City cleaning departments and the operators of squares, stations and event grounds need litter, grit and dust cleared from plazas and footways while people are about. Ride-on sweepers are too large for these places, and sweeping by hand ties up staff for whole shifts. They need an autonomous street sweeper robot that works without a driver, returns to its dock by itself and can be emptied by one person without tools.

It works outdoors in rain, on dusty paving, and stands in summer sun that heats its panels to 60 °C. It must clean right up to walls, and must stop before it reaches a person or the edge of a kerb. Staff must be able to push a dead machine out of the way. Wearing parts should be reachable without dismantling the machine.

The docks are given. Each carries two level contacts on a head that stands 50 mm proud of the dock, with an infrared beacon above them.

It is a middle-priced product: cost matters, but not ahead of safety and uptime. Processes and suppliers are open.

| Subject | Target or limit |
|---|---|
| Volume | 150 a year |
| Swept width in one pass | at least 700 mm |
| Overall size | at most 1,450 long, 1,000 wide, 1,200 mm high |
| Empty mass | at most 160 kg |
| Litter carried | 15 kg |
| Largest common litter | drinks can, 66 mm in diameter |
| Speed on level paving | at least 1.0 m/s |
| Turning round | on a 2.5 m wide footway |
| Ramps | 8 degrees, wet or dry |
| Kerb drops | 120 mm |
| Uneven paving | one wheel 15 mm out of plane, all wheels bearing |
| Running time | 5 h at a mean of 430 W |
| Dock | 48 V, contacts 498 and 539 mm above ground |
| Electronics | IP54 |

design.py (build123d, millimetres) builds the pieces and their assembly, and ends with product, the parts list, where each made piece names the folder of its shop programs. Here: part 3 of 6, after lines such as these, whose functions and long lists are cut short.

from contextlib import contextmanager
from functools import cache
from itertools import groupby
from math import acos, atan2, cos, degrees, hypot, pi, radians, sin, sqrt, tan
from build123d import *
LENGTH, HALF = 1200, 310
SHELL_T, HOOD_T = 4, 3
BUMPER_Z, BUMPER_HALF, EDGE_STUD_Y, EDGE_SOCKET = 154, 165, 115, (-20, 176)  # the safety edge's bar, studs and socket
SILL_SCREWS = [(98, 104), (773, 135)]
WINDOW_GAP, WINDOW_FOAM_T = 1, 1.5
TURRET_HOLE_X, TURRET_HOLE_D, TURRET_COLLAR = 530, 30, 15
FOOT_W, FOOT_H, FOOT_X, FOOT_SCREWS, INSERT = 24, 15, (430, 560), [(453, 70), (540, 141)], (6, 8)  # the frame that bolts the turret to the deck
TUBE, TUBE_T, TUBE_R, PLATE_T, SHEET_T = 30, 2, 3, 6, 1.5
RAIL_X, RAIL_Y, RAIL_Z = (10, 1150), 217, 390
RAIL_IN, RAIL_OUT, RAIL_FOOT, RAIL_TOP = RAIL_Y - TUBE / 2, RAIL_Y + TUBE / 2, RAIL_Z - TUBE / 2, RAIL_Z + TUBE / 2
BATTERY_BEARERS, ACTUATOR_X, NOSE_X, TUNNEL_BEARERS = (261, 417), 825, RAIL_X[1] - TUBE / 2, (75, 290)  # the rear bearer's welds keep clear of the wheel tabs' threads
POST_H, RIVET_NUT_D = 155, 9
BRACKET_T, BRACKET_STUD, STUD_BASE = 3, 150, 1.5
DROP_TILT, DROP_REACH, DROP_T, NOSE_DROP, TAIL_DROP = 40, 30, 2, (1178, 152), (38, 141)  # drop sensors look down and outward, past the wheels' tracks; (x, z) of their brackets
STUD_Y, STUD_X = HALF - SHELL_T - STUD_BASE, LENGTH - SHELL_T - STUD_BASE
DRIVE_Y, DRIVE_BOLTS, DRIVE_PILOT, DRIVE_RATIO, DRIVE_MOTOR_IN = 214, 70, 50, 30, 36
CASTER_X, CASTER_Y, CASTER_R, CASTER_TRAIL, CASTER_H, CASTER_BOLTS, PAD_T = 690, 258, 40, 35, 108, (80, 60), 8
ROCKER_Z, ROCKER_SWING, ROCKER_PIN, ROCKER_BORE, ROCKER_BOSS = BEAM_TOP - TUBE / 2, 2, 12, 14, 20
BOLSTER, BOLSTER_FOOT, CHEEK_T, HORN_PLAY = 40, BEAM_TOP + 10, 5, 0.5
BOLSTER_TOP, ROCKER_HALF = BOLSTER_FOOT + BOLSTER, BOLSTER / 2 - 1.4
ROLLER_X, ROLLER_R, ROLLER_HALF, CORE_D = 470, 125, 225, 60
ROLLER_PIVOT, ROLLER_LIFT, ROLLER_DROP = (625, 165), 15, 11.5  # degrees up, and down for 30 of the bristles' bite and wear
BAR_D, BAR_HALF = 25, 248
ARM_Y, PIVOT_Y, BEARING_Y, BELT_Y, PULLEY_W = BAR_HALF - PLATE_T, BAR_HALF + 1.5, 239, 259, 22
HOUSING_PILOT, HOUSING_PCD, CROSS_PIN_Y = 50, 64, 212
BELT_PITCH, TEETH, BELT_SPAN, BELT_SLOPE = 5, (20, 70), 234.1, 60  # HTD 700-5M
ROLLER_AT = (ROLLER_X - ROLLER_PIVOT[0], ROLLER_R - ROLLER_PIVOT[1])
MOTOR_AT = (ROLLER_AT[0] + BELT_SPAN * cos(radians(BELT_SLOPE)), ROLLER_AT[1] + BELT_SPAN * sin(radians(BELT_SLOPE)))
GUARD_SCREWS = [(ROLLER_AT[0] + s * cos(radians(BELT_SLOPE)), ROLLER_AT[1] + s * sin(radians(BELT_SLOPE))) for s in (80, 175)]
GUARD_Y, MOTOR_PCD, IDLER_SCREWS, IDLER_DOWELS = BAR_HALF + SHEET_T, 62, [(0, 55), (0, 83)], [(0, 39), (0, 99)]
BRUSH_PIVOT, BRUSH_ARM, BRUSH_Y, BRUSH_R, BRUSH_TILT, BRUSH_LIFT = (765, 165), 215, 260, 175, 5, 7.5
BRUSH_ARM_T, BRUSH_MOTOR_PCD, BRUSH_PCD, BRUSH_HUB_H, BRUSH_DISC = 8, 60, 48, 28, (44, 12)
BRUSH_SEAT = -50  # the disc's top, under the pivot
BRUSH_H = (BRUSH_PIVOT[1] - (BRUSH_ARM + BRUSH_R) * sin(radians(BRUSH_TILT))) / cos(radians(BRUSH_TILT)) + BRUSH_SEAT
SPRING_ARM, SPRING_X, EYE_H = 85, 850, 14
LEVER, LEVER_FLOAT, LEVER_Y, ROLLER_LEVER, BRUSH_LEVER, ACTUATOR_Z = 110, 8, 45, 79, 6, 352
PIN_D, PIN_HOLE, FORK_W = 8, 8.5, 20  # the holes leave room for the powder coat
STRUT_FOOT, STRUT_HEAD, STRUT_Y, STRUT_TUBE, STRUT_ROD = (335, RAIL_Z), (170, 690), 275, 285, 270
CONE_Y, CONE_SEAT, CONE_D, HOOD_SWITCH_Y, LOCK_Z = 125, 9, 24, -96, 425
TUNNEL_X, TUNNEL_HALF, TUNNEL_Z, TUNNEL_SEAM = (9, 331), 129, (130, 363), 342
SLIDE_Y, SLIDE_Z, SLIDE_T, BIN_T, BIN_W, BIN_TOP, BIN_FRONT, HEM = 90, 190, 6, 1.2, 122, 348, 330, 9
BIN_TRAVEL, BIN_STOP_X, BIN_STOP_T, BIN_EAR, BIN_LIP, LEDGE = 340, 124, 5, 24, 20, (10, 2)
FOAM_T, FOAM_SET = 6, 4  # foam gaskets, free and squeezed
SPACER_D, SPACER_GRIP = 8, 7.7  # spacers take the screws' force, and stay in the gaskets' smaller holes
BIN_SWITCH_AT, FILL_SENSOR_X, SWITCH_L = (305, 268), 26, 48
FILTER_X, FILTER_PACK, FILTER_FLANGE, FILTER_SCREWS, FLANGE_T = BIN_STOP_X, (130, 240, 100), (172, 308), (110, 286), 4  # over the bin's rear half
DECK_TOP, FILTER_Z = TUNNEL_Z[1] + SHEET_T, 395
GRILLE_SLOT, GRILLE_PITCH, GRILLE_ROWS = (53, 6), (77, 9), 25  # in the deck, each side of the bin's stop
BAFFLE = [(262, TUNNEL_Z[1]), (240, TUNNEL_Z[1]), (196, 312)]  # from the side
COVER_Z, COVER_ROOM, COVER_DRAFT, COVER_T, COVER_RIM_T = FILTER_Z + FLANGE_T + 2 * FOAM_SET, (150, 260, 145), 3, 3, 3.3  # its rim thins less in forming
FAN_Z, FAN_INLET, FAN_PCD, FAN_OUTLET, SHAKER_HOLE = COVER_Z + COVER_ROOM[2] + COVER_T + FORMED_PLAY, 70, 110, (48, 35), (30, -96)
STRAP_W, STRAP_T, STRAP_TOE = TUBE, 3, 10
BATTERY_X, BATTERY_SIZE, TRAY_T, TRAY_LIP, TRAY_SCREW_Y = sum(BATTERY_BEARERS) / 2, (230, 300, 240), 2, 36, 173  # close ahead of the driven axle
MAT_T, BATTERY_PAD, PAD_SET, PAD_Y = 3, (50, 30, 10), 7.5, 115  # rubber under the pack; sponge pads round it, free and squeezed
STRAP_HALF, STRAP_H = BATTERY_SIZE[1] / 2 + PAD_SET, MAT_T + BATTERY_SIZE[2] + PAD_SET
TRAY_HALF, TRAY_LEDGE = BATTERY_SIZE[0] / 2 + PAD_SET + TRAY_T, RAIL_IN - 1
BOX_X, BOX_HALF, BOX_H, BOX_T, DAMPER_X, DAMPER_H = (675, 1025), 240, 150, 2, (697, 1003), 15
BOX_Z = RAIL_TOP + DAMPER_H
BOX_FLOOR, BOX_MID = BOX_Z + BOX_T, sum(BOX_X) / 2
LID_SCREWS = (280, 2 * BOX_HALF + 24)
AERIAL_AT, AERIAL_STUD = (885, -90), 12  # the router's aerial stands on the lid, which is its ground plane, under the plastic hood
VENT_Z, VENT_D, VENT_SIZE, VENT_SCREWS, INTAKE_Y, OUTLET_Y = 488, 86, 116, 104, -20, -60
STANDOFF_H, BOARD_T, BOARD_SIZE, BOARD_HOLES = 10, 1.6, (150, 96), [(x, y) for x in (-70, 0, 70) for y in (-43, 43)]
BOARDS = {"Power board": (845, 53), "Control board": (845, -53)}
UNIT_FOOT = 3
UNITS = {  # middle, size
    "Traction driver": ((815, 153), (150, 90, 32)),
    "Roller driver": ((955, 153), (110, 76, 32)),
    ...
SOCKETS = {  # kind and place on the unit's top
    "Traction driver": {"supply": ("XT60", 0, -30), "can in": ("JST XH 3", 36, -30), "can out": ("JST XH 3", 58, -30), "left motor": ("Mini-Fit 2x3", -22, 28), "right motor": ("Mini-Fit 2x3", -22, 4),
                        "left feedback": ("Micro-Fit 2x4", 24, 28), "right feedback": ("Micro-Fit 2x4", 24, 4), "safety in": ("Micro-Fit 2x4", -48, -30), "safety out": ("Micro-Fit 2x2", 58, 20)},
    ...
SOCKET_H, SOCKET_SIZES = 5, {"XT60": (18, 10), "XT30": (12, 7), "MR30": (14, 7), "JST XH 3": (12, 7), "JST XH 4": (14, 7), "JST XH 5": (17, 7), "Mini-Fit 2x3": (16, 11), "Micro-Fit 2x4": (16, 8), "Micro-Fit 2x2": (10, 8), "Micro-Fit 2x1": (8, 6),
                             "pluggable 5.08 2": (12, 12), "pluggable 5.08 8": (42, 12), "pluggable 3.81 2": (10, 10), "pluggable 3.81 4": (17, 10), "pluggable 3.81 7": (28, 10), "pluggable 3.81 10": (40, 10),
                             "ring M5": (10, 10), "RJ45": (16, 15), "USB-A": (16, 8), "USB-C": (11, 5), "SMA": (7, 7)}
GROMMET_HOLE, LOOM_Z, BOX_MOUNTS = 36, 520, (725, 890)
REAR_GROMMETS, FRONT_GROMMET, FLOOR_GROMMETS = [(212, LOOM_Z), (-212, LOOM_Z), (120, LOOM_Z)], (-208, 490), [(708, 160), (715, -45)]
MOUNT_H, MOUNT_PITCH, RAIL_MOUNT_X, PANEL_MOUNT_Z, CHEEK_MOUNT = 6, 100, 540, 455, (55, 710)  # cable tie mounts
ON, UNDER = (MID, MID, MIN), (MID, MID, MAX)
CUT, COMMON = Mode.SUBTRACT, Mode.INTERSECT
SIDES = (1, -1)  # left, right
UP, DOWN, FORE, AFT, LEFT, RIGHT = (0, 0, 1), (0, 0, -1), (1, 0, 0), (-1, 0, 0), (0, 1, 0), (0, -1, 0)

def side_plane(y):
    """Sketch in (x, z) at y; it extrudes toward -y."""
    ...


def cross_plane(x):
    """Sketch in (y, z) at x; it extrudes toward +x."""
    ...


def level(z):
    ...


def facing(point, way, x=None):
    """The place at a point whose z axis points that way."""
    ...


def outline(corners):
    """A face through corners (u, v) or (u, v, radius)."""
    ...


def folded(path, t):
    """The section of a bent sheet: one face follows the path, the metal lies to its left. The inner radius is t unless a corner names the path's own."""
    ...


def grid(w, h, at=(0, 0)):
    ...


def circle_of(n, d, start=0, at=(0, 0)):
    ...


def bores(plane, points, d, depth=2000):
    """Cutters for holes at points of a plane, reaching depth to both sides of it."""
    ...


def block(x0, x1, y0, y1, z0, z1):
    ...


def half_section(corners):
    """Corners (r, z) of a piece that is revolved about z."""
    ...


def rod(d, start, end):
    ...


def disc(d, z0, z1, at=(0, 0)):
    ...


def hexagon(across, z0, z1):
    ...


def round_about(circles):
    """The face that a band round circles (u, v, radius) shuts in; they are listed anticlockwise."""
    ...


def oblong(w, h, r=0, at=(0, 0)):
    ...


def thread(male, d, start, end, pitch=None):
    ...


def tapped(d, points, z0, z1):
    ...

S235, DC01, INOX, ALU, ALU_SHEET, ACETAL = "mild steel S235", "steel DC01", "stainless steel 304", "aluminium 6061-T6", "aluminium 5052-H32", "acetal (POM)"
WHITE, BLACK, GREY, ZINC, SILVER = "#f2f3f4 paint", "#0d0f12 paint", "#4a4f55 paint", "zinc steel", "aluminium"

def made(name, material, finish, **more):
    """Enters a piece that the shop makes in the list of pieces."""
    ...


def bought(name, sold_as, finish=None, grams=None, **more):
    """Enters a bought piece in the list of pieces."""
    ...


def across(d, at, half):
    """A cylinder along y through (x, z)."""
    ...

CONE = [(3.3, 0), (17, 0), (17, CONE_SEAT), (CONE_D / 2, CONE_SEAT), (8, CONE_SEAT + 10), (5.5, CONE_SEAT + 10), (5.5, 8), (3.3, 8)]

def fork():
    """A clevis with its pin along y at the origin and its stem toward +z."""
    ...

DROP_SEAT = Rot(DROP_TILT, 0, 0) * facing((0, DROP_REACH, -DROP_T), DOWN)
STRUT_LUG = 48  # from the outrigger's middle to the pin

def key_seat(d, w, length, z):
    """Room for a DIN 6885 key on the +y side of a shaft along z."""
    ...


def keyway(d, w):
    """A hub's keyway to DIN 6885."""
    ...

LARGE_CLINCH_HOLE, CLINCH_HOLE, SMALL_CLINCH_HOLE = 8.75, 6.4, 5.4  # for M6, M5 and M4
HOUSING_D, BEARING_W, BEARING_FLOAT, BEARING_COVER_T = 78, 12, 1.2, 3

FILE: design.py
SHAFT_ENDS = (-BEARING_Y - 11.5, BELT_Y + PULLEY_W - 0.5)
SHAFT = [(0, SHAFT_ENDS[0]), (7.7, SHAFT_ENDS[0]), (8.5, SHAFT_ENDS[0] + 0.8), (8.5, -BEARING_Y), (10, -BEARING_Y), (10, BEARING_Y), (8.5, BEARING_Y), (8.5, SHAFT_ENDS[1] - 0.8), (7.7, SHAFT_ENDS[1]), (0, SHAFT_ENDS[1])]
PULLEY_KEY = (5, 16, BELT_Y + PULLEY_W / 2 - 1)  # width, length, middle


@made("Roller shaft", "steel C45", ZINC)
def make_roller_shaft():
    with BuildPart() as shaft:
        revolve(half_section(SHAFT))
        add([key_seat(17, *PULLEY_KEY), across(6, (0, CROSS_PIN_Y), 20)], mode=CUT)
        for end in SHAFT_ENDS:
            add(bores(level(end), [(0, 0)], 6, 16) + bores(level(end), [(0, 0)], 5, 20), mode=CUT)
    return shaft.part


# z = 0 at the roller's end; the wide flange keeps string from the bearing. A wave spring behind the loose hub lets the plastic core grow
WAVE_SPRING = 4
HUB_BOSS = BEARING_Y - ROLLER_HALF - WAVE_SPRING
ROLLER_HUB = [(10.05, -25), (CORE_D / 2 - 1.1, -25), (CORE_D / 2 - 0.1, -24), (CORE_D / 2 - 0.1, 0), (45, 0), (45, 4), (12, 4), (12, HUB_BOSS), (10.05, HUB_BOSS)]


@made("Roller hub", ALU, SILVER)
def make_roller_hub():
    with BuildPart() as hub:
        revolve(half_section(ROLLER_HUB))
        add(across(6.2, (0, CROSS_PIN_Y - ROLLER_HALF), 40), mode=CUT)
    return hub.part


@bought("Wave spring", "multi-turn wave spring 20.4 x 24.2 of 0.3 strip, 40 N at a height of 4", "stainless steel", 1.2, flexible=True)
def make_wave_spring():
    turns, height = 4, WAVE_SPRING + 0.3
    folds = [((10.2, 11.6)[k % 2], height * k / turns) for k in range(turns + 1)]
    with BuildPart() as spring:  # its waves are drawn as folds
        revolve(half_section(folds + [(r + 0.5, z) for r, z in folds[::-1]]))
    return spring.part


SPACER = [(8.6, 0), (12, 0), (12, BELT_Y - BEARING_Y - BEARING_W), (8.6, BELT_Y - BEARING_Y - BEARING_W)]


@made("Pulley spacer", ALU, SILVER)
def make_pulley_spacer():
    with BuildPart() as spacer:
        revolve(half_section(SPACER))
    return spacer.part


@bought("Roller brush", "sweeper roller brush 250 x 450, eight nylon rows on a slotted core", "#23252a plastic", 2100, material="PA6")
def make_roller_brush():
    tufts, tip = 9, sqrt(ROLLER_R**2 - 7**2)
    pitch = 2 * ROLLER_HALF / tufts
    with BuildPart() as brush:
        for k in range(tufts):
            with BuildSketch(level(k * pitch - ROLLER_HALF + 1)):
                with PolarLocations(0, 8, start_angle=22.5 - 5 * (tufts // 2 - abs(k - tufts // 2))):
                    Polygon((34, -3), (tip, -7), (tip, 7), (34, 3), align=None)
            extrude(amount=pitch - 2)
        Cylinder(CORE_D / 2 + 7, 2 * ROLLER_HALF)
        Hole(CORE_D / 2)
        add(block(-3.1, 3.1, -40, 40, CROSS_PIN_Y - 5, ROLLER_HALF), mode=CUT)
    return brush.part


ROLLER_MOTOR = "brushless motor 48 V 300 W 1500 rpm with Hall sensors and its lead"
MOTOR_SHOULDER, MOTOR_TIP, MOTOR_L = BELT_Y - ARM_Y, BELT_Y + PULLEY_W - 0.5 - ARM_Y, 125

@bought("Roller motor", ROLLER_MOTOR, "black paint", 1900, threads=tapped(5, circle_of(4, MOTOR_PCD, 45), 0, -12))
def make_roller_motor():
    with BuildPart() as motor:
        revolve(half_section([(0, -MOTOR_L), (38, -MOTOR_L, 5), (38, -108), (36.5, -108), (36.5, -16), (38, -16), (38, 0), (18, 0), (18, 3), (8.55, 3), (8.55, -18), (21, -18), (21, -104), (8.55, -104), (8.55, -118), (0, -118)]))
        add(bores(Plane.XY, circle_of(4, MOTOR_PCD, 45), 5, 12), mode=CUT)
    return motor.part


@bought("Roller rotor", ROLLER_MOTOR, "steel", 800, threads=tapped(6, [(0, 0)], MOTOR_TIP, MOTOR_TIP - 16))
def make_roller_rotor():
    with BuildPart() as rotor:
        add([disc(17, -116, MOTOR_SHOULDER), disc(41, -103.8, -18.2), disc(14, 0, MOTOR_TIP)])
        add([key_seat(14, *PULLEY_KEY[:2], PULLEY_KEY[2] - ARM_Y), disc(6, MOTOR_TIP - 16, MOTOR_TIP)], mode=CUT)
    return rotor.part


def tip_radius(teeth):
    return teeth * BELT_PITCH / (2 * pi) - 0.57


def pulley(teeth, bore):
    r = tip_radius(teeth)
    with BuildPart() as wheel:
        with BuildSketch(level(2.5)):
            Circle(r)
            with PolarLocations(r - 0.6, teeth):
                Circle(1.5, mode=CUT)
        extrude(amount=PULLEY_W - 5)
        add([disc(2 * r + 6, 0, 2.5), disc(2 * r + 6, PULLEY_W - 2.5, PULLEY_W)])
        add([disc(bore + 0.03, -1, 30), keyway(bore, PULLEY_KEY[0])], mode=CUT)
    return wheel.part


@bought("Motor pulley", "timing pulley HTD 20-5M-15, bore 14 with keyway", SILVER, 35)
def make_motor_pulley():
    return pulley(TEETH[0], 14)


@bought("Roller pulley", "timing pulley HTD 70-5M-15, bore 17 with keyway", SILVER, 540)
def make_roller_pulley():
    return pulley(TEETH[1], 17)


@bought("Belt", "timing belt HTD 700-5M-15", "black rubber", 42, material="rubber CR")
def make_belt():
    with BuildPart() as belt:
        for back, mode in ((1.6, Mode.ADD), (0, CUT)):
            extrude(side_plane(0) * round_about([(*MOTOR_AT, tip_radius(TEETH[0]) + back), (*ROLLER_AT, tip_radius(TEETH[1]) + back)]), 7.5, both=True, mode=mode)
    return belt.part


def guard_plan(inset):
    return round_about([(*MOTOR_AT, 44 - inset), (*ROLLER_AT, 63 - inset)])


@made("Guard back", DC01, BLACK)
def make_guard_back():
    with BuildPart() as back:
        extrude(side_plane(-BAR_HALF) * guard_plan(0), SHEET_T)
        add(bores(Plane.XZ, [MOTOR_AT, ROLLER_AT], 79), mode=CUT)
        add(bores(Plane.XZ, GUARD_SCREWS, 5.5), mode=CUT)
    return back.part


@made("Belt guard", "PA12", "black plastic")
def make_belt_guard():
    top = BELT_Y + PULLEY_W + 12
    with BuildPart() as guard:
        extrude(side_plane(top) * guard_plan(0), top - GUARD_Y)
        fillet(guard.edges().group_by(Axis.Y)[-1], 3)
        extrude(side_plane(top - 2) * guard_plan(2), top - GUARD_Y, mode=CUT)
        add([rod(15, (x, GUARD_Y, z), (x, top, z)) for x, z in GUARD_SCREWS])
        add([rod(11, (x, GUARD_Y + 3, z), (x, top, z)) for x, z in GUARD_SCREWS] + bores(Plane.XZ, GUARD_SCREWS, 5.5), mode=CUT)
        mirror(about=Plane.XZ, mode=Mode.REPLACE)
    return guard.part


ACTUATOR, ACTUATOR_MOTOR_Y = "linear actuator 24 V 500 N 10 mm/s, 50 stroke, self-locking lead screw, end switches and position potentiometer", 36
ACTUATOR_SOCKET = (0, 63, 39)


@bought("Actuator", ACTUATOR, SILVER, 720)
def make_actuator():
    with BuildPart() as case:
        add([fork(), disc(30, 50, 132), disc(34, 50, 120, (0, ACTUATOR_MOTOR_Y)), rod(16, (0, ACTUATOR_MOTOR_Y, ACTUATOR_SOCKET[2]), ACTUATOR_SOCKET)])
        extrude(level(25) * round_about([(0, 0, 19), (0, ACTUATOR_MOTOR_Y, 19)]), 28)
        add(disc(18.1, 45, 140), mode=CUT)
    return case.part


@bought("Actuator rod", ACTUATOR, "chrome", 130)
def make_actuator_rod():
    with BuildPart() as ram:
        add([fork(), disc(18, 25, 112)])
    return ram.part


CLIP_Z = FORK_W + 0.3
CLEVIS_PIN = [(0, -3), (5.5, -3), (6, -2.5), (6, 0), (3.98, 0), (3.98, CLIP_Z + 3), (3.4, CLIP_Z + 3.6), (0, CLIP_Z + 3.6)]
CLIP_GROOVE = (6, 0.75)  # DIN 6799


@made("Clevis pin", "stainless steel 303", "stainless steel")
def make_clevis_pin():
    with BuildPart() as pin:
        revolve(half_section(CLEVIS_PIN))
        revolve(Plane.XZ * oblong(2, CLIP_GROOVE[1], 0, (CLIP_GROOVE[0] / 2 + 1, CLIP_Z + CLIP_GROOVE[1] / 2)), mode=CUT)
    return pin.part


# ---------------------------------------------------------------- side brushes


@made("Brush arm", S235, BLACK)
def make_brush_arm():
    seat = (BRUSH_ARM, BRUSH_Y)
    with BuildPart() as arm:
        extrude(round_about([(-8, 175, 6), (BRUSH_ARM - 20, BRUSH_Y - 30, 20), (*seat, 42), (-8, 225, 6)]), BRUSH_ARM_T / 2, both=True)
        add(bores(Plane.XY, [seat], 30.3) + bores(Plane.XY, circle_of(4, BRUSH_MOTOR_PCD, 45, seat), 5.5) + bores(Plane.XY, [(SPRING_ARM, RAIL_Y)], 6), mode=CUT)
    return arm.part


BRUSH_MOTOR = "DC motor 24 V 60 W with worm gear 30:1, 100 rpm, ball bearings and lip seal"
BRUSH_SHAFT_END = BRUSH_SEAT + BAR_D / 2 + 0.5  # from the gearbox's face
BRUSH_KEY = (4, 18, BRUSH_SHAFT_END + 14)
BRUSH_MOTOR_END, BRUSH_SOCKET = (-28, -150, 32), (-130, 72)


def brush_motor(side):
    x, y, z = BRUSH_MOTOR_END
    with BuildPart() as motor:
        revolve(half_section([(0, -3), (15, -3), (15, 0), (39, 0), (39, 42, 8), (0, 42)]))
        add([rod(28, (x, side * 30, z - 4), (x, -side * 45, z - 4)), rod(60, (x, -side * 42, z), (x, side * y, z))])
        extrude(level(z) * oblong(17, 15, 3, (x, side * BRUSH_SOCKET[0])), BRUSH_SOCKET[1] - z)
        add([disc(15.1, -4, 36), disc(46, 16, 30), *bores(Plane.XY, circle_of(4, BRUSH_MOTOR_PCD, 45), 5, 10)], mode=CUT)
    return motor.part


@bought("Left brush motor", BRUSH_MOTOR, "#2a2d31 paint", 1350, threads=tapped(5, circle_of(4, BRUSH_MOTOR_PCD, 45), 0, 10))
def make_left_brush_motor():
    return brush_motor(1)


@bought("Right brush motor", BRUSH_MOTOR, "#2a2d31 paint", 1350, threads=tapped(5, circle_of(4, BRUSH_MOTOR_PCD, 45), 0, 10))
def make_right_brush_motor():
    return brush_motor(-1)


@bought("Brush shaft", BRUSH_MOTOR, "steel", 150, threads=tapped(6, [(0, 0)], BRUSH_SHAFT_END, BRUSH_SHAFT_END + 16))
def make_brush_shaft():
    with BuildPart() as shaft:
        add([disc(15, BRUSH_SHAFT_END + BRUSH_HUB_H - 0.5, 35), disc(44, 16.1, 29.9), disc(11.98, BRUSH_SHAFT_END, 0)])
        add([key_seat(12, *BRUSH_KEY), disc(6, BRUSH_SHAFT_END, BRUSH_SHAFT_END + 16)], mode=CUT)
    return shaft.part


BRUSH_HUB = [(6, 0), (30.5, 0), (31, 0.5), (31, 9), (13, 9), (13, BRUSH_HUB_H - 0.5), (12.5, BRUSH_HUB_H), (6, BRUSH_HUB_H)]


@made("Brush hub", ALU, SILVER)
def make_brush_hub():
    with BuildPart() as hub:
        revolve(half_section(BRUSH_HUB))
        add([Rot(0, 0, -90) * keyway(12, BRUSH_KEY[0]), *bores(Plane.XY, circle_of(3, BRUSH_PCD), 5)], mode=CUT)
    return hub.part


@bought("Side brush", "conical side brush 350 mm, nylon on an 88 mm disc", "#1e1f26 plastic", 520, material="PA6")
def make_side_brush():
    r, t = BRUSH_DISC
    with BuildPart() as tuft:  # an even cone, though the bristles droop and splay on the floor
        revolve(half_section([(r - 14, 1 - t), (r - 2, 1 - t), (0.72 * BRUSH_R, -0.52 * BRUSH_H, 150), (BRUSH_R, -BRUSH_H), (BRUSH_R - 42, -BRUSH_H)]), revolution_arc=6.2)
    with BuildPart() as brush:
        revolve(half_section([(12, 0), (r, 0, 3), (r, -t), (12, -t)]))
        add(bores(Plane.XY, circle_of(3, BRUSH_PCD), 5.5), mode=CUT)
        with PolarLocations(0, 48):
            add(tuft.part)
    return brush.part


BRUSH_FRAME = Pos(BRUSH_PIVOT[0], 0, BRUSH_PIVOT[1]) * Rot(0, BRUSH_TILT, 0)
SPRING_FOOT = (BRUSH_FRAME * Pos(SPRING_ARM, 0, EYE_H - BAR_D / 2)).position + Vector(0, 0, 9)
SPRING_HEAD = Vector(SPRING_X, 0, RAIL_FOOT - EYE_H - 9)
SPRING_L, SPRING_D, SPRING_WIRE = (SPRING_HEAD - SPRING_FOOT).length, 14, 1.4


@made("Brush spring", INOX, "stainless steel")
def make_brush_spring():
    with BuildPart() as spring:
        Cylinder(SPRING_D / 2, SPRING_L, align=ON)
        Hole(SPRING_D / 2 - SPRING_WIRE)
    return spring.part


# ---------------------------------------------------------------- tunnel, filter and blower


@made("Tunnel", DC01, GREY)
def make_tunnel():
    y = TUNNEL_HALF + SHEET_T
    with BuildPart() as tunnel:
        extrude(cross_plane(TUNNEL_X[0]) * folded([(-y, TUNNEL_SEAM), (-y, TUNNEL_Z[0]), (y, TUNNEL_Z[0]), (y, TUNNEL_SEAM)], SHEET_T), TUNNEL_X[1] - TUNNEL_X[0])
        add(bores(Plane.XY, [(x, s * SLIDE_Y) for x in TUNNEL_BEARERS for s in SIDES], 6.6) + bores(side_plane(-y), [BIN_SWITCH_AT], 12.5, 5), mode=CUT)
        add(bores(Plane.XZ, [(x, SLIDE_Z) for x in TUNNEL_BEARERS], 6.6), mode=CUT)
    return tunnel.part


@made("Bin slide", "HDPE", "white plastic")
def make_bin_slide():
    start, end = TUNNEL_X[0] + 4, TUNNEL_X[1] - 3
    with BuildPart() as slide:
        extrude(side_plane(15) * outline([(start, -SLIDE_T), (end, -SLIDE_T), (end, 0), (start + SLIDE_T, 0)]), 30)
        with Locations(*((x, 0) for x in TUNNEL_BEARERS)):
            CounterSinkHole(3.3, 7.2, counter_sink_angle=90)
    return slide.part


@made("Filter deck", DC01, GREY)
def make_filter_deck():
    y = TUNNEL_HALF + SHEET_T
    with BuildPart() as deck:
        extrude(cross_plane(TUNNEL_X[0]) * folded([(y, TUNNEL_SEAM), (y, DECK_TOP), (-y, DECK_TOP), (-y, TUNNEL_SEAM)], SHEET_T), TUNNEL_X[1] - TUNNEL_X[0])
        with BuildSketch(level(DECK_TOP)):  # the air has crossed the bin and meets this grille at 1.1 m/s; it keeps leaves and film from the pleats
            with Locations((FILTER_X, 0)), GridLocations(*GRILLE_PITCH, 2, GRILLE_ROWS):
                SlotOverall(*GRILLE_SLOT)
        extrude(amount=-SHEET_T, mode=CUT)
        add(bores(Plane.XY, [(FILL_SENSOR_X, 0)], 12.5), mode=CUT)
    return deck.part


@made("Bin stop", S235, GREY)
def make_bin_stop():
    with BuildPart() as stop:  # catches the ears of a drawn bin that hangs in the tunnel; carried by its bail, the bin passes under
        extrude(oblong(12, 2 * TUNNEL_HALF - 6, 2), BIN_STOP_T)
    return stop.part


@made("Baffle", DC01, GREY)
def make_baffle():
    with BuildPart() as baffle:  # hangs between the bin's sides, and turns the thrown litter down, away from the grille
        extrude(side_plane(0) * folded(BAFFLE, SHEET_T), BIN_W - 7, both=True)
    return baffle.part


@made("Dust chute", DC01, GREY)
def make_dust_chute():
    x, y = (size / 2 + SHEET_T for size in FILTER_PACK[:2])
    with BuildPart() as chute:  # two halves make an upright shaft as large as the filter: shaken dust falls straight into the bin
        extrude(folded([(0, -y), (x, -y), (x, y), (0, y)], SHEET_T), FILTER_Z - SHEET_T - DECK_TOP)
    return chute.part


@made("Filter seat", DC01, GREY)
def make_filter_seat():
    with BuildPart() as seat:
        extrude(oblong(*FILTER_FLANGE, 4), -SHEET_T)
        extrude(oblong(*FILTER_PACK[:2], SHEET_T), -SHEET_T, mode=CUT)
        add(bores(Plane.XY, grid(*FILTER_SCREWS), CLINCH_HOLE), mode=CUT)
    return seat.part


@made("Filter gasket", "foam", "black rubber")
def make_filter_gasket():
    with BuildPart() as gasket:
        extrude(oblong(*FILTER_FLANGE, 4), FOAM_T)
        extrude(oblong(FILTER_PACK[0] + 2, FILTER_PACK[1] + 2, 7), FOAM_T, mode=CUT)
        add(bores(Plane.XY, grid(*FILTER_SCREWS), SPACER_GRIP), mode=CUT)
    return gasket.part


SHAKER_SCREWS = [(-26, 0), (26, 0)]


@bought("Filter", "pleated polyester panel filter 130 x 240 x 100, 1 m2, with flange and shaker bar", "#d9d2bd plastic", 900, threads=tapped(5, SHAKER_SCREWS, FILTER_PACK[2] + 8, FILTER_PACK[2]))
def make_filter():
    length, width, height = FILTER_PACK
    folds = [((length - 4) * (k / 52 - 0.5), 2 + (height - 16) * (k % 2)) for k in range(53)]
    with BuildPart() as panel:
        extrude(oblong(*FILTER_FLANGE, 4), FLANGE_T)
        extrude(oblong(length, width, 6), height)
        extrude(oblong(length - 6, width - 6, 3), height, mode=CUT)
        extrude(side_plane(0) * outline(folds + [(x, z + 12) for x, z in folds[::-1]]), width / 2 - 2.5, both=True)
        add(block(-length / 2, length / 2, -12, 12, height, height + 8))
        add(bores(Plane.XY, grid(*FILTER_SCREWS), SPACER_D + 0.5) + bores(level(height + 8), SHAKER_SCREWS, 5, 8), mode=CUT)
    return panel.part


@bought("Shaker", "vibration motor 24 V 10 W, with its lead", SILVER, 210)
def make_shaker():
    with BuildPart() as shaker:
        extrude(oblong(66, 24, 4), 4)
        add(across(32, (0, 18), 32))
        add(bores(Plane.XY, SHAKER_SCREWS, 5.5), mode=CUT)
    return shaker.part


@cache
def cover_plug(wall):
    """The room under the filter cover, grown by its wall."""
    length, width, height = COVER_ROOM
    with BuildPart() as plug:
        extrude(oblong(length + 2 * wall, width + 2 * wall, 24 + wall), height + wall, taper=COVER_DRAFT)
        fillet(plug.edges().group_by(Axis.Z)[-1], 10 + wall)
    return plug.part


@made("Filter cover", "ABS", "#2a2d31 plastic")
def make_filter_cover():
    with BuildPart() as cover:
        extrude(oblong(*FILTER_FLANGE), COVER_RIM_T)
        add(cover_plug(COVER_T))
        fillet(cover.faces().filter_by(Plane.XY).sort_by(Axis.Z)[1].inner_wires()[0].edges(), 1.2)
        add(cover_plug(0), mode=CUT)
        add(bores(Plane.XY, grid(*FILTER_SCREWS) + circle_of(4, FAN_PCD, 45), 5.5) + bores(Plane.XY, [(0, 0)], FAN_INLET) + bores(Plane.XY, [SHAKER_HOLE], 10), mode=CUT)
    return cover.part


BLOWER = "centrifugal blower 120 m3/h with brushless motor 48 V 120 W and its own driver"
FAN_SOCKET = (0, 46, 86)


@bought("Blower", BLOWER, "#33363b plastic", 950, threads=tapped(5, circle_of(4, FAN_PCD, 45), 0, 9))
def make_blower():
    x, z = FAN_OUTLET
    with BuildPart() as volute:
        revolve(half_section([(0, 0), (78, 0, 6), (78, 66, 10), (36, 66), (36, 104, 5), (0, 104)]))
        add([rod(50, (x, 0, z), (x, 105, z)), rod(20, (0, 30, FAN_SOCKET[2]), FAN_SOCKET)])
        add([disc(148, 10, 60), disc(FAN_INLET, 0, 10), disc(10.1, 60, 96), disc(41, 70, 90), rod(44, (x, 0, z), (x, 105, z)), *bores(Plane.XY, circle_of(4, FAN_PCD, 45), 5, 9)], mode=CUT)
    return volute.part


@bought("Impeller", BLOWER, SILVER, 250)
def make_impeller():
    with BuildPart() as impeller:
        add([disc(120, 54, 57), disc(10, 55, 95), disc(40, 70.2, 89.8)])
        with BuildSketch(level(13)):
            with PolarLocations(46, 9):
                Rectangle(30, 2, rotation=40)
        extrude(amount=42)
    return impeller.part


@made("Exhaust duct", "PA12", "#33363b plastic")
def make_exhaust_duct():
    with BuildPart() as duct:
        with BuildLine(Plane.YZ) as way:
            FilletPolyline((0, 0), (85, 0), (85, -70), radius=45)
        with BuildSketch(Plane.XZ):
            Circle(27.2)
            Circle(25.1, mode=CUT)
        sweep(path=way.line)
        add([block(x - 1, x + 1, 55, 115, -70, -64) & disc(52, -70, -64, (0, 85)) for x in range(-18, 19, 9)])  # finger guard
    return duct.part


# ---------------------------------------------------------------- battery and electronics


@made("Battery tray", DC01, GREY)
def make_battery_tray():
    x, pitch = TRAY_HALF, BATTERY_BEARERS[1] - BATTERY_BEARERS[0]
    with BuildPart() as tray:
        extrude(side_plane(0) * folded([(-x, TRAY_LIP), (-x, 0), (x, 0), (x, TRAY_LIP)], TRAY_T), BATTERY_SIZE[1] / 2, both=True)
        for s in SIDES:
            extrude(oblong(STRAP_W, 2 * (TRAY_SCREW_Y + STRAP_TOE), 3, (s * pitch / 2, 0)), TRAY_T)
        extrude(oblong(STRAP_W, TRAY_LEDGE, 3, (0, -TRAY_LEDGE / 2)), TRAY_T)  # carries the right motor's cables
        extrude(oblong(pitch - 46, BATTERY_SIZE[1] - 60, 20), TRAY_T, mode=CUT)
        add(bores(Plane.XY, grid(pitch, 2 * TRAY_SCREW_Y), 6.6), mode=CUT)
    return tray.part


@made("Battery strap", DC01, ZINC)
def make_battery_strap():
    x, toe = STRAP_HALF, TRAY_SCREW_Y + STRAP_TOE
    with BuildPart() as strap:
        extrude(side_plane(0) * folded([(-toe, 0), (-x, 0), (-x, STRAP_H), (x, STRAP_H), (x, 0), (toe, 0)], STRAP_T), STRAP_W / 2, both=True)
        add(bores(Plane.XY, [(s * TRAY_SCREW_Y, 0) for s in SIDES], 7), mode=CUT)
    return strap.part


@made("Battery mat", "rubber NR", "black rubber")
def make_battery_mat():
    with BuildPart() as mat:
        extrude(oblong(STRAP_W, BATTERY_SIZE[1] - 10, 3), MAT_T)
    return mat.part


@made("Battery pad", "foam", "black rubber")
def make_battery_pad():
    with BuildPart() as pad:  # firm EPDM sponge: each presses with about 130 N, and stays squeezed by a pack within 1.5 of its size
        extrude(oblong(*BATTERY_PAD[:2], 3), BATTERY_PAD[2])
    return pad.part


BATTERY_SOCKET, BATTERY_PORT = (BATTERY_SIZE[0] / 2 + 12, 90, 110), (0, -BATTERY_SIZE[1] / 2 - 6, 150)  # power in front; key and CAN on its right


@bought("Battery", "LiFePO4 battery pack 48 V 63 Ah with BMS (CAN with 120 ohm terminator, key input), thermistor, 60 A fuse, isolator and SB50 socket", "#23406e paint", 28000)
def make_battery():
    length, width, height = BATTERY_SIZE
    x, y, z = BATTERY_SOCKET
    with BuildPart() as pack:
        Box(length, width, height, align=ON)
        fillet(pack.edges(), 4)
        add([block(0, x, y - 12, y + 12, z - 22, z + 22), rod(16, (BATTERY_PORT[0], 0, BATTERY_PORT[2]), BATTERY_PORT)])
        add([disc(44, height, height + 8, (-20, 0)), block(-40, 0, -4, 4, height + 8, height + 22)])
        for s in SIDES:
            extrude(side_plane(s * 120 + 8) * folded([(-50, height), (-50, height + 17, 8), (50, height + 17, 8), (50, height)], 5), 16)
    return pack.part


@bought("Damper", "rubber mount 20 x 15, M6 male and female", "black rubber", 18, threads=[thread(True, 6, (0, 0, 0), (0, 0, -12)), *tapped(6, [(0, 0)], DAMPER_H, DAMPER_H - 9)])
def make_damper():
    with BuildPart() as damper:
        add([disc(20, 0, DAMPER_H), disc(6, -12, 0)])
        add(disc(6, DAMPER_H - 9, DAMPER_H), mode=CUT)
    return damper.part


def unit_screws(name):
    length, width, _ = UNITS[name][1]
    corners = grid(length - 10, width - 10)
    return corners if length * width > 8000 else corners[::3]


@made("Electronics box", ALU_SHEET, SILVER)
def make_electronics_box():
    (x0, x1), y, t = BOX_X, BOX_HALF, BOX_T
    with BuildPart() as box:  # seam sealer closes the four corners
        extrude(cross_plane(x0 + 3 * t) * folded([(-y - 22, BOX_H - t), (-y, BOX_H - t), (-y, 0), (y, 0), (y, BOX_H - t), (y + 22, BOX_H - t)], t), x1 - x0 - 6 * t)
        extrude(side_plane(0) * folded([(x0, BOX_H), (x0, 0), (x1, 0), (x1, BOX_H)], t), y - 3 * t, both=True)
        add([block(x, x + t, t + 0.5 - y, y - t - 0.5, 3 * t, BOX_H) for x in (x0, x1 - t)] + [block(x0, x1, s * (y - t), s * y, 3 * t, BOX_H - 3 * t) for s in SIDES])
        holes = bores(Plane.XY, [(x, s * RAIL_Y) for x in DAMPER_X for s in SIDES], 6.6) + bores(Plane.XY, grid(*LID_SCREWS, (BOX_MID, 0)), CLINCH_HOLE)
        holes += bores(Plane.XY, [(at[0] + u, at[1] + v) for name, (at, _) in UNITS.items() for u, v in unit_screws(name)], SMALL_CLINCH_HOLE)
        holes += bores(Plane.XY, [(at[0] + u, at[1] + v) for at in BOARDS.values() for u, v in BOARD_HOLES], 4.2)
        walls = bores(cross_plane(x0), REAR_GROMMETS, GROMMET_HOLE, 5) + bores(cross_plane(x1), [FRONT_GROMMET], GROMMET_HOLE, 5)
        for x, at in ((x0, (OUTLET_Y, VENT_Z)), (x1, (INTAKE_Y, VENT_Z))):
            walls += bores(cross_plane(x), [at], VENT_D, 5) + bores(cross_plane(x), grid(VENT_SCREWS, VENT_SCREWS, at), SMALL_CLINCH_HOLE, 5)
        add(holes + bores(Plane.XY, FLOOR_GROMMETS, GROMMET_HOLE) + [Pos(0, 0, -BOX_Z) * hole for hole in walls], mode=CUT)
    return box.part


def filter_housing(depth):
    """A flanged housing with a louvred face; its filter mat lies behind the louvres and is not drawn"""
    with BuildPart() as housing:
        extrude(oblong(VENT_SIZE, VENT_SIZE, 5), UNIT_FOOT)
        extrude(oblong(VENT_D + 10, VENT_D + 10, 10), depth)
        add(disc(VENT_D, 0, depth - 3), mode=CUT)
        with Locations((0, 0, depth)), GridLocations(1, 8, 1, 9):
            Box(VENT_D - 6, 5, 3, align=UNDER, mode=CUT)
        add(bores(Plane.XY, grid(VENT_SCREWS, VENT_SCREWS), 4.5), mode=CUT)
    return housing.part


BOX_FAN = "filter fan with brushless motor 24 V 5 W, 45 m3/h through its outlet filter, IP54, with its lead"


@bought("Box fan", BOX_FAN, "#c9cbc8 plastic", 220)
def make_box_fan():
    with BuildPart() as fan:
        add(filter_housing(42))
        add([block(-VENT_D / 2 - 1, VENT_D / 2 + 1, -3, 3, 0, 3), disc(30, 0, 3), disc(8, 0, 24), disc(12, 22.1, 24)])
    return fan.part


@bought("Box fan rotor", BOX_FAN, "black plastic", 40)
def make_box_fan_rotor():
    with BuildPart() as rotor:
        add(disc(34, 3.1, 22))
        add([Rot(0, 0, 72 * k) * Pos(0, 0, 13) * Rot(35, 0, 0) * block(12, VENT_D / 2 - 3, -11, 11, -0.8, 0.8) for k in range(5)])
        add(disc(8.1, 0, 24), mode=CUT)
    return rotor.part


@bought("Outlet filter", "outlet filter for a filter fan, IP54", "#c9cbc8 plastic", 70)
def make_outlet_filter():
    return filter_housing(16)


@made("Box gasket", "foam", "black rubber")
def make_box_gasket():
    with BuildPart() as gasket:
        extrude(oblong(BOX_X[1] - BOX_X[0] + 8, 2 * BOX_HALF + 44, 6), FOAM_T)
        extrude(oblong(BOX_X[1] - BOX_X[0] - 16, 2 * BOX_HALF - 8, 6), FOAM_T, mode=CUT)
        add(bores(Plane.XY, grid(*LID_SCREWS), SPACER_GRIP), mode=CUT)
    return gasket.part


@made("Box lid", ALU_SHEET, SILVER)
def make_box_lid():
    x = (BOX_X[1] - BOX_X[0]) / 2 + 7
    with BuildPart() as lid:  # the drip edges keep it straight on its gasket
        extrude(side_plane(0) * folded([(-x, -20), (-x, 0), (x, 0), (x, -20)], BOX_T), BOX_HALF + 22, both=True)
        add(bores(Plane.XY, grid(*LID_SCREWS), 5.5) + bores(Plane.XY, [(AERIAL_AT[0] - BOX_MID, AERIAL_AT[1])], 12.5), mode=CUT)
    return lid.part


@bought("Mobile aerial", "4G stub aerial 698 to 2700 MHz, 36 x 70, IP67, on an M12x1 stud with SMA socket", "black plastic", 70, threads=[thread(True, 12, (0, 0, 0), (0, 0, -AERIAL_STUD), 1)])
def make_mobile_aerial():
    with BuildPart() as aerial:
        revolve(half_section([(0, -AERIAL_STUD), (6, -AERIAL_STUD), (6, 0), (18, 0), (18, 12), (13, 70, 8), (0, 70)]))
    return aerial.part


def bare_board():
    with BuildPart() as board:
        extrude(oblong(*BOARD_SIZE), BOARD_T)
        add(bores(Plane.XY, BOARD_HOLES, 3.2), mode=CUT)
    return board.part


@made("Power board", "FR4", "#1c6b3a plastic")
def make_power_board():
    return bare_board()


@made("Control board", "FR4", "#1c6b3a plastic")
def make_control_board():
    return bare_board()


def unit_case(name, fins=False):
    """A bought unit with its sockets on top and screw feet at its corners."""
    length, width, height = UNITS[name][1]
    with BuildPart() as case:
        extrude(oblong(length, width, 3), height)
        for kind, u, v in SOCKETS[name].values():
            extrude(level(height) * oblong(*SOCKET_SIZES[kind], 1, (u, v)), SOCKET_H)
        if fins:
            add([block(-length, length, s * (width / 2 - 3), s * width, z, z + 2.5) for s in SIDES for z in range(10, height - 4, 5)], mode=CUT)
        add([block(u - 5, u + 5, v - 5, v + 5, UNIT_FOOT, height) for u, v in unit_screws(name)], mode=CUT)
        add(bores(Plane.XY, unit_screws(name), 4.5), mode=CUT)
    return case.part


@bought("Traction driver", "two-axis servo driver 48 V 2 x 15 A, supply limited to 14 A, CAN, two-channel safe torque off, safe speed and direction monitor, brake outputs", "black paint", 480)
def make_traction_driver():
    return unit_case("Traction driver", fins=True)


@bought("Roller driver", "brushless driver 48 V 15 A, CAN with 120 ohm terminator, two-channel safe torque off, current limit", "black paint", 300)
def make_roller_driver():
    return unit_case("Roller driver", fins=True)


@bought("Main fuse", "MIDI fuse 58 V 40 A in its holder", "#a32222 plastic", 60)
def make_main_fuse():
    return unit_case("Main fuse")


@bought("Contactor", "DC contactor 60 V 100 A, coil 24 V with suppressor, mirror contact", "#d5d2c8 plastic", 260)
def make_contactor():
    return unit_case("Contactor")


@bought("Converter", "DC converter 48 V to 24 V 15 A", SILVER, 380)
def make_converter():
    return unit_case("Converter", fins=True)


@bought("Safety relay", "configurable safety relay 24 V, eight two-channel inputs and an 8k2 edge input, 3 NO 8 A and two solid-state outputs, monitored reset and feedback loop", "#e3c02b plastic", 210)
def make_safety_relay():
    return unit_case("Safety relay")


@bought("Router", "mobile router with PoE Ethernet switch, 24 V 20 W", "#33507a paint", 240)
def make_router():
    return unit_case("Router")


@bought("Computer", "fanless navigation computer 24 V 35 W, CAN, USB, Ethernet", "#2a2d31 paint", 900)
def make_computer():
    return unit_case("Computer", fins=True)


@bought("Navigation receiver", "RTK GNSS receiver with inertial unit, USB 5 V 2 W", "#b4532a paint", 180)
def make_navigation_receiver():
    return unit_case("Navigation receiver")


SENSOR_THREAD = [thread(True, 12, (0, 0, 0), (0, 0, -SWITCH_L), 1)]
bought("Range sensor", "time-of-flight optical sensor M12x1, 30 to 600 mm, switching point taught, 24 V PNP, IP67, with its lead", "chrome", 30, threads=SENSOR_THREAD)


@bought("Guard switch", "coded magnetic safety switch M12x1, two reed contacts, 10 mm range, with its lead", "#b5271f plastic", 30, threads=SENSOR_THREAD)
def make_barrel_sensor():
    with BuildPart() as sensor:
        add([hexagon(17, 0, 4), disc(12, -SWITCH_L, 0)])
    return sensor.part


@bought("Guard magnet", "coded magnet 13 x 3 for the safety switch", "#b5271f plastic", 3, material="ABS")
def make_guard_magnet():
    return make_pin(13, 3)


@bought("Tie mount", "adhesive cable tie mount 24 x 24", "black plastic", 2, material="ABS")
def make_tie_mount():
    with BuildPart() as mount:
        extrude(oblong(24, 24, 3), 2)
        extrude(oblong(12, 10, 1), MOUNT_H)
        add(block(-3, 3, -6, 6, 2, 4), mode=CUT)
    return mount.part


def grommet(hole, wall, bore):
    r, lip = hole / 2, 0.55 * hole + 0.5
    with BuildPart() as ring:
        revolve(half_section([(bore / 2, -2.5, 1), (lip, -2.5, 1), (lip, 0), (r, 0), (r, wall), (lip, wall), (lip, wall + 2.5, 1), (bore / 2, wall + 2.5, 1)]))
    return ring.part


@bought("Grommet", "membrane grommet for a 36 mm hole", "black rubber", 6, material="rubber EPDM")
def make_grommet():
    return grommet(GROMMET_HOLE, BOX_T, GROMMET_HOLE - 5)  # without the membrane that closes on the bundle


@bought("Turret grommet", "rubber sleeve grommet for a 30 mm hole", "black rubber", 6, material="rubber EPDM")
def make_turret_grommet():
    with BuildPart() as sleeve:  # its collar stands above any water on the deck
        add([grommet(TURRET_HOLE_D, HOOD_T, TURRET_HOLE_D - 5), make_ring(TURRET_HOLE_D - 5, TURRET_HOLE_D - 1, TURRET_COLLAR + HOOD_T)])
    return sleeve.part


@bought("Small grommet", "rubber grommet for a 10 mm hole", "black rubber", 1, material="rubber EPDM")
def make_small_grommet():
    return grommet(10, COVER_T, 4.6)


# ---------------------------------------------------------------- standard parts

SCREW_KINDS = {"Cap": "ISO4762", "Button": "ISO7380", "Sunk": "ISO10642"}


@cache
def make_screw(kind, d, length):
    r = d / 2
    if kind == "Cap":
        rim, top, key = {3: 2.75, 4: 3.5, 5: 4.25, 6: 5, 8: 6.5}[d], d, {3: 2.5, 4: 3, 5: 4, 6: 5, 8: 6}[d]
        head = [(r, 0), (rim, 0), (rim, 0.9 * d), (rim - 0.1 * d, d)]
    elif kind == "Button":
        rim, top, key = {3: 2.85, 4: 3.8, 5: 4.75, 6: 5.25, 8: 7}[d], 0.55 * d, {3: 2, 4: 2.5, 5: 3, 6: 4, 8: 5}[d]
        head = [(r, 0), (rim, 0), (rim, 0.15 * top), (0.8 * rim, 0.65 * top), (0.62 * key, top)]
    else:
        top, key = 0, {5: 3, 6: 4}[d]
        head = [(r, -0.62 * d), (1.12 * d, 0)]
    with BuildPart() as screw:
        revolve(half_section([(0, -length), (0.8 * r, -length), (r, 0.2 * r - length), *head, (0, top)]))
        add(hexagon(key, top - 0.4 * d, top), mode=CUT)
    return screw.part


@cache
def make_lock_nut(d):
    flats, height, top = {4: (7, 3.2, 5), 6: (10, 5.2, 7), 10: (16, 8.4, 11.4), 12: (18, 10.8, 14)}[d]
    with BuildPart() as nut:
        add([hexagon(flats, 0, height), disc(0.9 * flats, height, top)])
        add(disc(d, 0, top), mode=CUT)
    return nut.part


@cache
def make_ring(bore, outside, width):
    with BuildPart() as ring:
        Cylinder(outside / 2, width, align=ON)
        Hole(bore / 2)
    return ring.part


@cache
def make_pin(d, length):
    with BuildPart() as pin:
        Cylinder(d / 2, length, align=ON)
        chamfer(pin.edges().sort_by(Axis.Z)[-1], 0.1 * d)
    return pin.part


@cache
def make_key(w, length):
    with BuildPart() as key:
        extrude(side_plane(w) * oblong(w, length, w / 2 - 0.01), w)
    return key.part


@bought("Rivet nut", "knurled flush rivet nut M6", ZINC, 4, threads=tapped(6, [(0, 0)], 0, -14))
def make_rivet_nut():
    with BuildPart() as nut:
        Cylinder(RIVET_NUT_D / 2, 14, align=UNDER)
        Hole(3)
    return nut.part


@bought("Small rivet nut", "knurled flat-head rivet nut M4, aluminium", SILVER, 1, threads=tapped(4, [(0, 0)], 0, -9))
def make_small_rivet_nut():
    with BuildPart() as nut:
        Cylinder(3, 9, align=UNDER)
        Cylinder(4.5, WINDOW_GAP, align=ON)
        Hole(2)
    return nut.part


def clinch_nut(d, hole, outside, height=2):
    with BuildPart() as nut:
        revolve(half_section([(d / 2, -0.9), (hole / 2, -0.9), (hole / 2, 0), (outside / 2, 0), (outside / 2, height), (d / 2, height)]))
    return nut.part

@bought("Large clinch nut", "CLINCH M6")
def make_large_clinch_nut():
    return clinch_nut(6, LARGE_CLINCH_HOLE, 11, 4)


@bought("Insert", "INSERT M5x8")
def make_insert():
    with BuildPart() as insert:
        Cylinder(INSERT[0] / 2, INSERT[1], align=UNDER)
        Hole(2.5)
    return insert.part


@bought("Clinch nut", "CLINCH M5")
def make_clinch_nut():
    return clinch_nut(5, CLINCH_HOLE, 8.7)


@bought("Small clinch nut", "CLINCH M4")
def make_small_clinch_nut():
    return clinch_nut(4, SMALL_CLINCH_HOLE, 7.9)


@bought("Switch nut", "ISO4035 M12x1")
def make_switch_nut():
    with BuildPart() as nut:
        add(hexagon(18, 0, 6))
        Hole(6)
    return nut.part


def shoulder_screw(d, length, size, reach, head, height, key):
    r = size / 2
    with BuildPart() as screw:
        revolve(half_section([(0, -reach), (r - 0.6, -reach), (r, 0.6 - reach), (r, 0), (d / 2 - 0.01, 0), (d / 2 - 0.01, length), (head / 2, length),
                              (head / 2, length + height - 0.6), (head / 2 - 0.6, length + height), (0, length + height)]))
        add(hexagon(key, length + height - 4, length + height), mode=CUT)
    return screw.part


@bought("Pivot screw", "shoulder screw ISO 7379 10 x 10, M8", "blackened steel", 20, threads=[thread(True, 8, (0, 0, 0), (0, 0, -13))])
def make_pivot_screw():
    return shoulder_screw(10, 10, 8, 13, 16, 7, 5)


@bought("Rocker pin", "shoulder screw ISO 7379 12 x 50, M10", "blackened steel", 65, threads=[thread(True, 10, (0, 0, 0), (0, 0, -16))])
def make_rocker_pin():
    return shoulder_screw(ROCKER_PIN, BOLSTER + 2 * CHEEK_T, 10, 16, 18, 9, 6)


@bought("Rocker bush", "flanged steel-backed PTFE bush 12 x 14 x 17", "#b08d57 paint", 7, material="phosphor bronze")
def make_rocker_bush():
    r = ROCKER_PIN / 2 + 0.02
    with BuildPart() as bush:
        revolve(half_section([(r, -1), (10, -1), (10, 0), (ROCKER_BORE / 2, 0), (ROCKER_BORE / 2, 17), (r, 17)]))
    return bush.part


@bought("Pivot bush", "flanged polymer bush 10 x 12 x 7", "#d8cf9a plastic", 1, material="PA6")
def make_pivot_bush():
    with BuildPart() as bush:
        revolve(half_section([(5.03, -1), (9, -1), (9, 0), (6, 0), (6, PLATE_T), (5.03, PLATE_T)]))
    return bush.part


@bought("Pin clip", "DIN6799 6")
def make_pin_clip():
    with BuildPart() as clip:
        add(make_ring(6, 12, 0.7))
        extrude(outline([(0, -2.5), (7, -3), (7, 3), (0, 2.5)]), 1, mode=CUT)
    return clip.part


@bought("Eye bolt", "eye bolt M6 x 8", ZINC, 12, threads=[thread(True, 6, (0, 0, 0), (0, 0, -8))])
def make_eye_bolt():
    with BuildPart() as bolt:
        add([disc(6, -8, 0), disc(12, 0, 6.5), across(18, (0, EYE_H), 2)])
        add(across(11, (0, EYE_H), 3), mode=CUT)
    return bolt.part


bought("Lock nut M4", "ISO10511 M4")
bought("Lock nut M6", "ISO7040 M6")
bought("Lock nut M10", "ISO7040 M10")
bought("Lock nut M12", "ISO7040 M12")
bought("Wheel washer", "washer DIN 7349 13 x 30 x 6", ZINC, 27)
bought("End washer", "washer DIN 440 R 6.6 x 22 x 2", ZINC, 5)
bought("Filter spacer", "spacer sleeve 5.3 x 8 x 12", "stainless steel", 3)
bought("Lid spacer", "spacer sleeve 5.3 x 8 x 4", "stainless steel", 1)
bought("Wheel key", "parallel key DIN 6885 A 6 x 6 x 32", "steel", 9)
bought("Pulley key", "parallel key DIN 6885 A 5 x 5 x 16", "steel", 3)
bought("Brush key", "parallel key DIN 6885 A 4 x 4 x 18", "steel", 2)
bought("Bearing inner ring", "BEARING 6203-2RS")
bought("Bearing outer ring", "BEARING 6203-2RS")
bought("Cross pin", "slotted spring pin ISO 8752 6 x 70", "blackened steel", 10)
bought("Lidar dowel", "ISO2338 4x12")
bought("Idler dowel", "ISO2338 5x12")
bought("Plate dowel", "ISO2338 8x12")
bought("Washer M6", "ISO7089 M6")
bought("Stud sleeve", "spacer sleeve 6.2 x 8 x 3.5", "stainless steel", 0.5)
bought("Bail sleeve", "spacer sleeve 6.4 x 10 x 7", "stainless steel", 3)
bought("Terminal sleeve", "tinned copper spacer sleeve 5.3 x 10 x 8", "copper", 4, material="copper")
bought("Panel stud", "STUD M4x16", BLACK)
bought("Standoff", "STANDOFF M3x10")


@bought("Bonding stud", "bonding stud M6 x 14 on a 30 mm base", "stainless steel", 11, material=INOX, threads=[thread(True, 6, (0, 0, STUD_BASE), (0, 0, STUD_BASE + 14))])
def make_bonding_stud():
    with BuildPart() as stud:
        add([disc(30, 0, STUD_BASE), disc(6, 0, STUD_BASE + 14)])
    return stud.part


# ---------------------------------------------------------------- where each copy stands, in the order of assembly

PLACES, MOUNTS, BODIES, JOINS, JOINTS, LOOPS = {}, {}, {"chassis": []}, [], [], []
BENCHES = [[]]  # the order of assembly, and over it those of the groups being built aside


def copies(name, places, body="chassis"):
    """Enters copies of a piece and gives their names."""
    places = [places] if isinstance(places, Location) else list(places)
    known = PLACES.setdefault(name, [])
    names = [f"{name}-{len(known) + k + 1}" for k in range(len(places))]
    known += places
    BODIES.setdefault(body, []).extend(names)
    return names


def step(names, way=None, travel=60, **more):
    BENCHES[-1].append({"put": names, **({"from": [round(v, 5) for v in Vector(way)], "travel": travel} if way else {}), **more})
    return names


def put(name, places, way=None, travel=60, body="chassis", **joined):
    """One step of the order. weld=[...], glue=[...] and the like join each new copy to those named."""
    names = step(copies(name, places, body), way, travel)
    JOINS.extend([a, b, how] for how, others in joined.items() for a in names for b in others)
    return names


def axis_of(place):
    return Plane(place).z_dir


def put_along(name, places, travel=30, body="chassis", **joined):
    """Each copy comes in down its own z axis; a negative travel brings it from the other end."""
    runs = groupby(places, key=lambda at: tuple(round(v, 5) for v in axis_of(at) * (1 if travel > 0 else -1)))
    return [n for way, run in runs for n in put(name, run, way, abs(travel), body, **joined)]


def screws(kind, d, length, places, body="chassis", travel=0):
    # Each but a terminal's is bought with a nylon locking patch, which its name leaves out
    name = f"{kind} screw M{d}x{length}"
    bought(name, f"{SCREW_KINDS[kind]} M{d}x{length}", "stainless steel")
    return put_along(name, places, travel or length + 4, body)


@contextmanager
def group(name, way=None, travel=100, **more):
    """What is put inside is built aside, and then brought in as one."""
    BENCHES.append([])
    yield
    steps = BENCHES.pop()
    BENCHES[-1].append({"group": name, "steps": steps})
    step(["@" + name], way, travel, **more)


def joint(name, kind, on, moves, at, axis, **more):
    JOINTS.append({"name": name, "type": kind, "on": on, "moves": moves, "at": list(at), "axis": list(axis), **more})


def spots(place, points, z=0, flip=False):
    """Places at points of a place's xy plane, raised by z; flip turns their z axes round."""
    return [place * Pos(*p, z) * Rot(180 * flip, 0, 0) for p in points]


def at_side(point, y):
    return point[0], y, point[1]


def outward(point, y):
    """The place at (x, z) and y whose z axis points away from the centre plane, and its y axis up."""
    return facing(at_side(point, y), (0, y, 0), (-y, 0, 0))


def key_place(shaft, d, w, z):
    return shaft * Pos(0, d / 2 - 0.6 * w, z)


def clevis_pin(point, y, way, body, *before):
    """A pin through a fork at y, pushed in along +y or -y, and its clip; before are the moves that bring them there."""
    at = facing(at_side(point, y - way * FORK_W / 2), (0, way, 0))
    step(copies("Clevis pin", at, body), path=[[0, -way * 25, 0], *before])
    step(copies("Pin clip", at * Pos(0, 0, CLIP_Z + 0.02), body), path=[[-11, 0, 0], *before])


HAND, FROM_BELOW = {1: "left", -1: "right"}, [0, 0, -450]
ACROSS, UPRIGHT = Rot(0, 0, 90), Rot(0, -90, 0)
SIDE_BRACKETS = {s: [facing((x, s * STUD_Y, z), way, (0, s, 0)) for x, z, way in ((100, RAIL_TOP, UP), (545, RAIL_TOP, UP), (728, RAIL_FOOT, DOWN))] for s in SIDES}
NOSE_BRACKETS, BUMPER_X = [facing((STUD_X, s * 66, RAIL_FOOT), DOWN) for s in SIDES], LENGTH - SHELL_T - TUBE / 2


def tie_mounts(row, places, carrier, body="chassis"):
    """Sticks on a row of mounts, which the harnesses know as row1, row2 and so on. The bundle runs along a place's x axis."""
    for k, mount in enumerate(zip(put_along("Tie mount", places, 10, body, glue=carrier), places), 1):
        MOUNTS[f"{row}{k}"] = mount


def fit_sensors(name, places, wall):
    put_along(name, places, 50)
    put_along("Switch nut", [at * Pos(0, 0, -wall) * Rot(180, 0, 0) for at in places], SWITCH_L - wall)


def drop_brackets(point, y):
    return [Pos(at_side(point, s * y)) * Rot(0, 0, 90 - 90 * s) for s in SIDES]


def fit_frame():
    """MIG welded in a jig and powder coated; then the rivet nuts and bushes go in."""
    rails = put("Main rail", [Pos(0, s * RAIL_Y, RAIL_Z) for s in SIDES])
    bearers = put("Battery bearer", [Pos(x, 0, RAIL_Z) * ACROSS for x in BATTERY_BEARERS], UP, weld=rails)
    middle = put("Actuator bearer", Pos(ACTUATOR_X, 0, RAIL_Z) * ACROSS, UP, weld=rails)
    nose = put("Nose bearer", Pos(NOSE_X, 0, RAIL_Z) * ACROSS, UP, weld=rails)
    put("Actuator lug", [Pos(ACTUATOR_X, s * LEVER_Y, ACTUATOR_Z) for s in SIDES], DOWN, weld=middle)
    put("Lock striker", Pos(RAIL_X[1], 0, RAIL_Z), FORE, weld=nose)
    brackets = put("Nose bracket", NOSE_BRACKETS, DOWN, weld=nose)
    bumper = put("Bumper bar", Pos(BUMPER_X, 0, BUMPER_Z) * ACROSS, FORE, weld=brackets)
    legs, plates, posts = [], [], []
    nose_drops, tail_drops = drop_brackets(NOSE_DROP, BUMPER_HALF), drop_brackets(TAIL_DROP, DRIVE_Y)
    for s, rail, nose_drop, tail_drop in zip(SIDES, rails, nose_drops, tail_drops):
        out = (0, s, 0)
        plates += put("Drive plate", Pos(0, s * (DRIVE_Y - PLATE_T / 2), 0), DOWN, weld=[rail])
        put("Sensor bracket", nose_drop, out, weld=bumper)
        put("Sensor bracket", tail_drop, out, weld=plates[-1:])
        legs += put("Caster leg", Pos(CASTER_X, s * RAIL_Y, BOLSTER_TOP) * UPRIGHT, DOWN, weld=[rail])
        posts += put("Tail post", Pos(RAIL_X[0] + TUBE / 2, s * RAIL_Y, RAIL_TOP) * UPRIGHT, UP, weld=[rail])
        put("Tail plate", Pos(RAIL_X[0] - PLATE_T / 2, 0, 0) * Rot(0, 0, 90 - 90 * s), AFT, weld=[rail, posts[-1]])
        stub = put("Outrigger", Pos(STRUT_FOOT[0] - STRUT_LUG, s * RAIL_OUT, RAIL_Z) * Rot(0, 0, 90 * s), out, weld=[rail])
        put("Strut lug", Pos(at_side(STRUT_FOOT, s * STRUT_Y)), out, weld=stub)
        put_along("Shell bracket", SIDE_BRACKETS[s], weld=[rail])
    low = put("Tunnel bearer", [Pos(x, 0, TUNNEL_Z[0] - TUBE / 2) * ACROSS for x in TUNNEL_BEARERS], DOWN, weld=plates)
    with group("bolster", DOWN, 320):
        bolster = put("Bolster", Pos(CASTER_X, 0, BOLSTER_TOP - BOLSTER / 2) * ACROSS)
        put_along("Rocker cheek", [facing((CASTER_X + s * BOLSTER / 2, 0, ROCKER_Z), (s, 0, 0), (0, s, 0)) for s in SIDES], weld=bolster)
        horns = [put("Horn plate", Pos(CASTER_X, s * (RAIL_IN - CHEEK_T / 2), 0), (0, s, 0), weld=bolster)[0] for s in SIDES]
    pivots = []
    for s, rail, leg, horn in zip(SIDES, rails, legs, horns):
        JOINS.extend([a, b, "weld"] for a, b in ((*bolster, leg), (horn, leg), (horn, rail)))
        pivots += put("Pivot plate", Pos(0, s * (PIVOT_Y + PLATE_T / 2), 0), (0, s, 0), weld=bolster)
        put("Sill tab", Pos(at_side(SILL_SCREWS[1], 0)) * Rot(0, 0, 90 - 90 * s), (0, s, 0), 100, weld=pivots[-1:])
    for s, rail, pivot in zip(SIDES, rails, pivots):
        nuts = [Pos(x, s * RAIL_Y, RAIL_TOP) for x in DAMPER_X] + [facing((SPRING_X, s * RAIL_Y, RAIL_FOOT), DOWN)]
        put_along("Rivet nut", nuts, 16, crimp=[rail])
        put_along("Pivot bush", [outward(p, s * PIVOT_Y) for p in (ROLLER_PIVOT, BRUSH_PIVOT)], -12, press=[pivot])
    for x, bearer in zip(BATTERY_BEARERS, bearers):
        put_along("Rivet nut", [Pos(x, s * TRAY_SCREW_Y, RAIL_TOP) for s in SIDES], crimp=[bearer])
    for x, bearer in zip(TUNNEL_BEARERS, low):
        put_along("Rivet nut", [Pos(x, s * SLIDE_Y, TUNNEL_Z[0]) for s in SIDES], crimp=[bearer])
    cones = [Pos(NOSE_X, s * CONE_Y, RAIL_TOP) for s in SIDES]
    put_along("Rivet nut", cones, crimp=nose)
    put_along("Locating cone", cones)
    screws("Cap", 6, 16, [at * Pos(0, 0, CONE[-1][1]) for at in cones])
    fit_sensors("Guard switch", [Pos(NOSE_X, HOOD_SWITCH_Y, RAIL_TOP)], TUBE)
    fit_sensors("Range sensor", [at * DROP_SEAT for at in nose_drops + tail_drops], DROP_T)
    for s, rail, post in zip(SIDES, rails, posts):
        tie_mounts(HAND[s], [Pos(RAIL_MOUNT_X - k * MOUNT_PITCH, s * RAIL_Y, RAIL_TOP) for k in range(5)], [rail])
        tie_mounts(f"{HAND[s]}_post", [facing((RAIL_X[0] + TUBE, s * RAIL_Y, LOOM_Z - 25 - 25 * s), FORE, UP)], [post])
    tie_mounts("bearer", [facing((ACTUATOR_X - TUBE / 2, s * MOUNT_PITCH, RAIL_Z), AFT) for s in SIDES], middle)
    tie_mounts("nose", [facing((NOSE_X - TUBE / 2, y, RAIL_Z), AFT) for y in (-CONE_Y, 0)], nose)
    tie_mounts("front", [Pos(BOX_X[1] + 48, -RAIL_Y, RAIL_TOP)], rails[1:])
    tie_mounts("leg", [facing((CASTER_X + 7, RAIL_IN - CHEEK_T, 300), RIGHT, UP)], horns[:1])
    tie_mounts("bolster", [Pos(CASTER_X + 5, y, BOLSTER_TOP) * ACROSS for y in (-20, 110)], bolster)
    tie_mounts("bumper", [facing((BUMPER_X - TUBE / 2, 15, BUMPER_Z), AFT)], bumper)
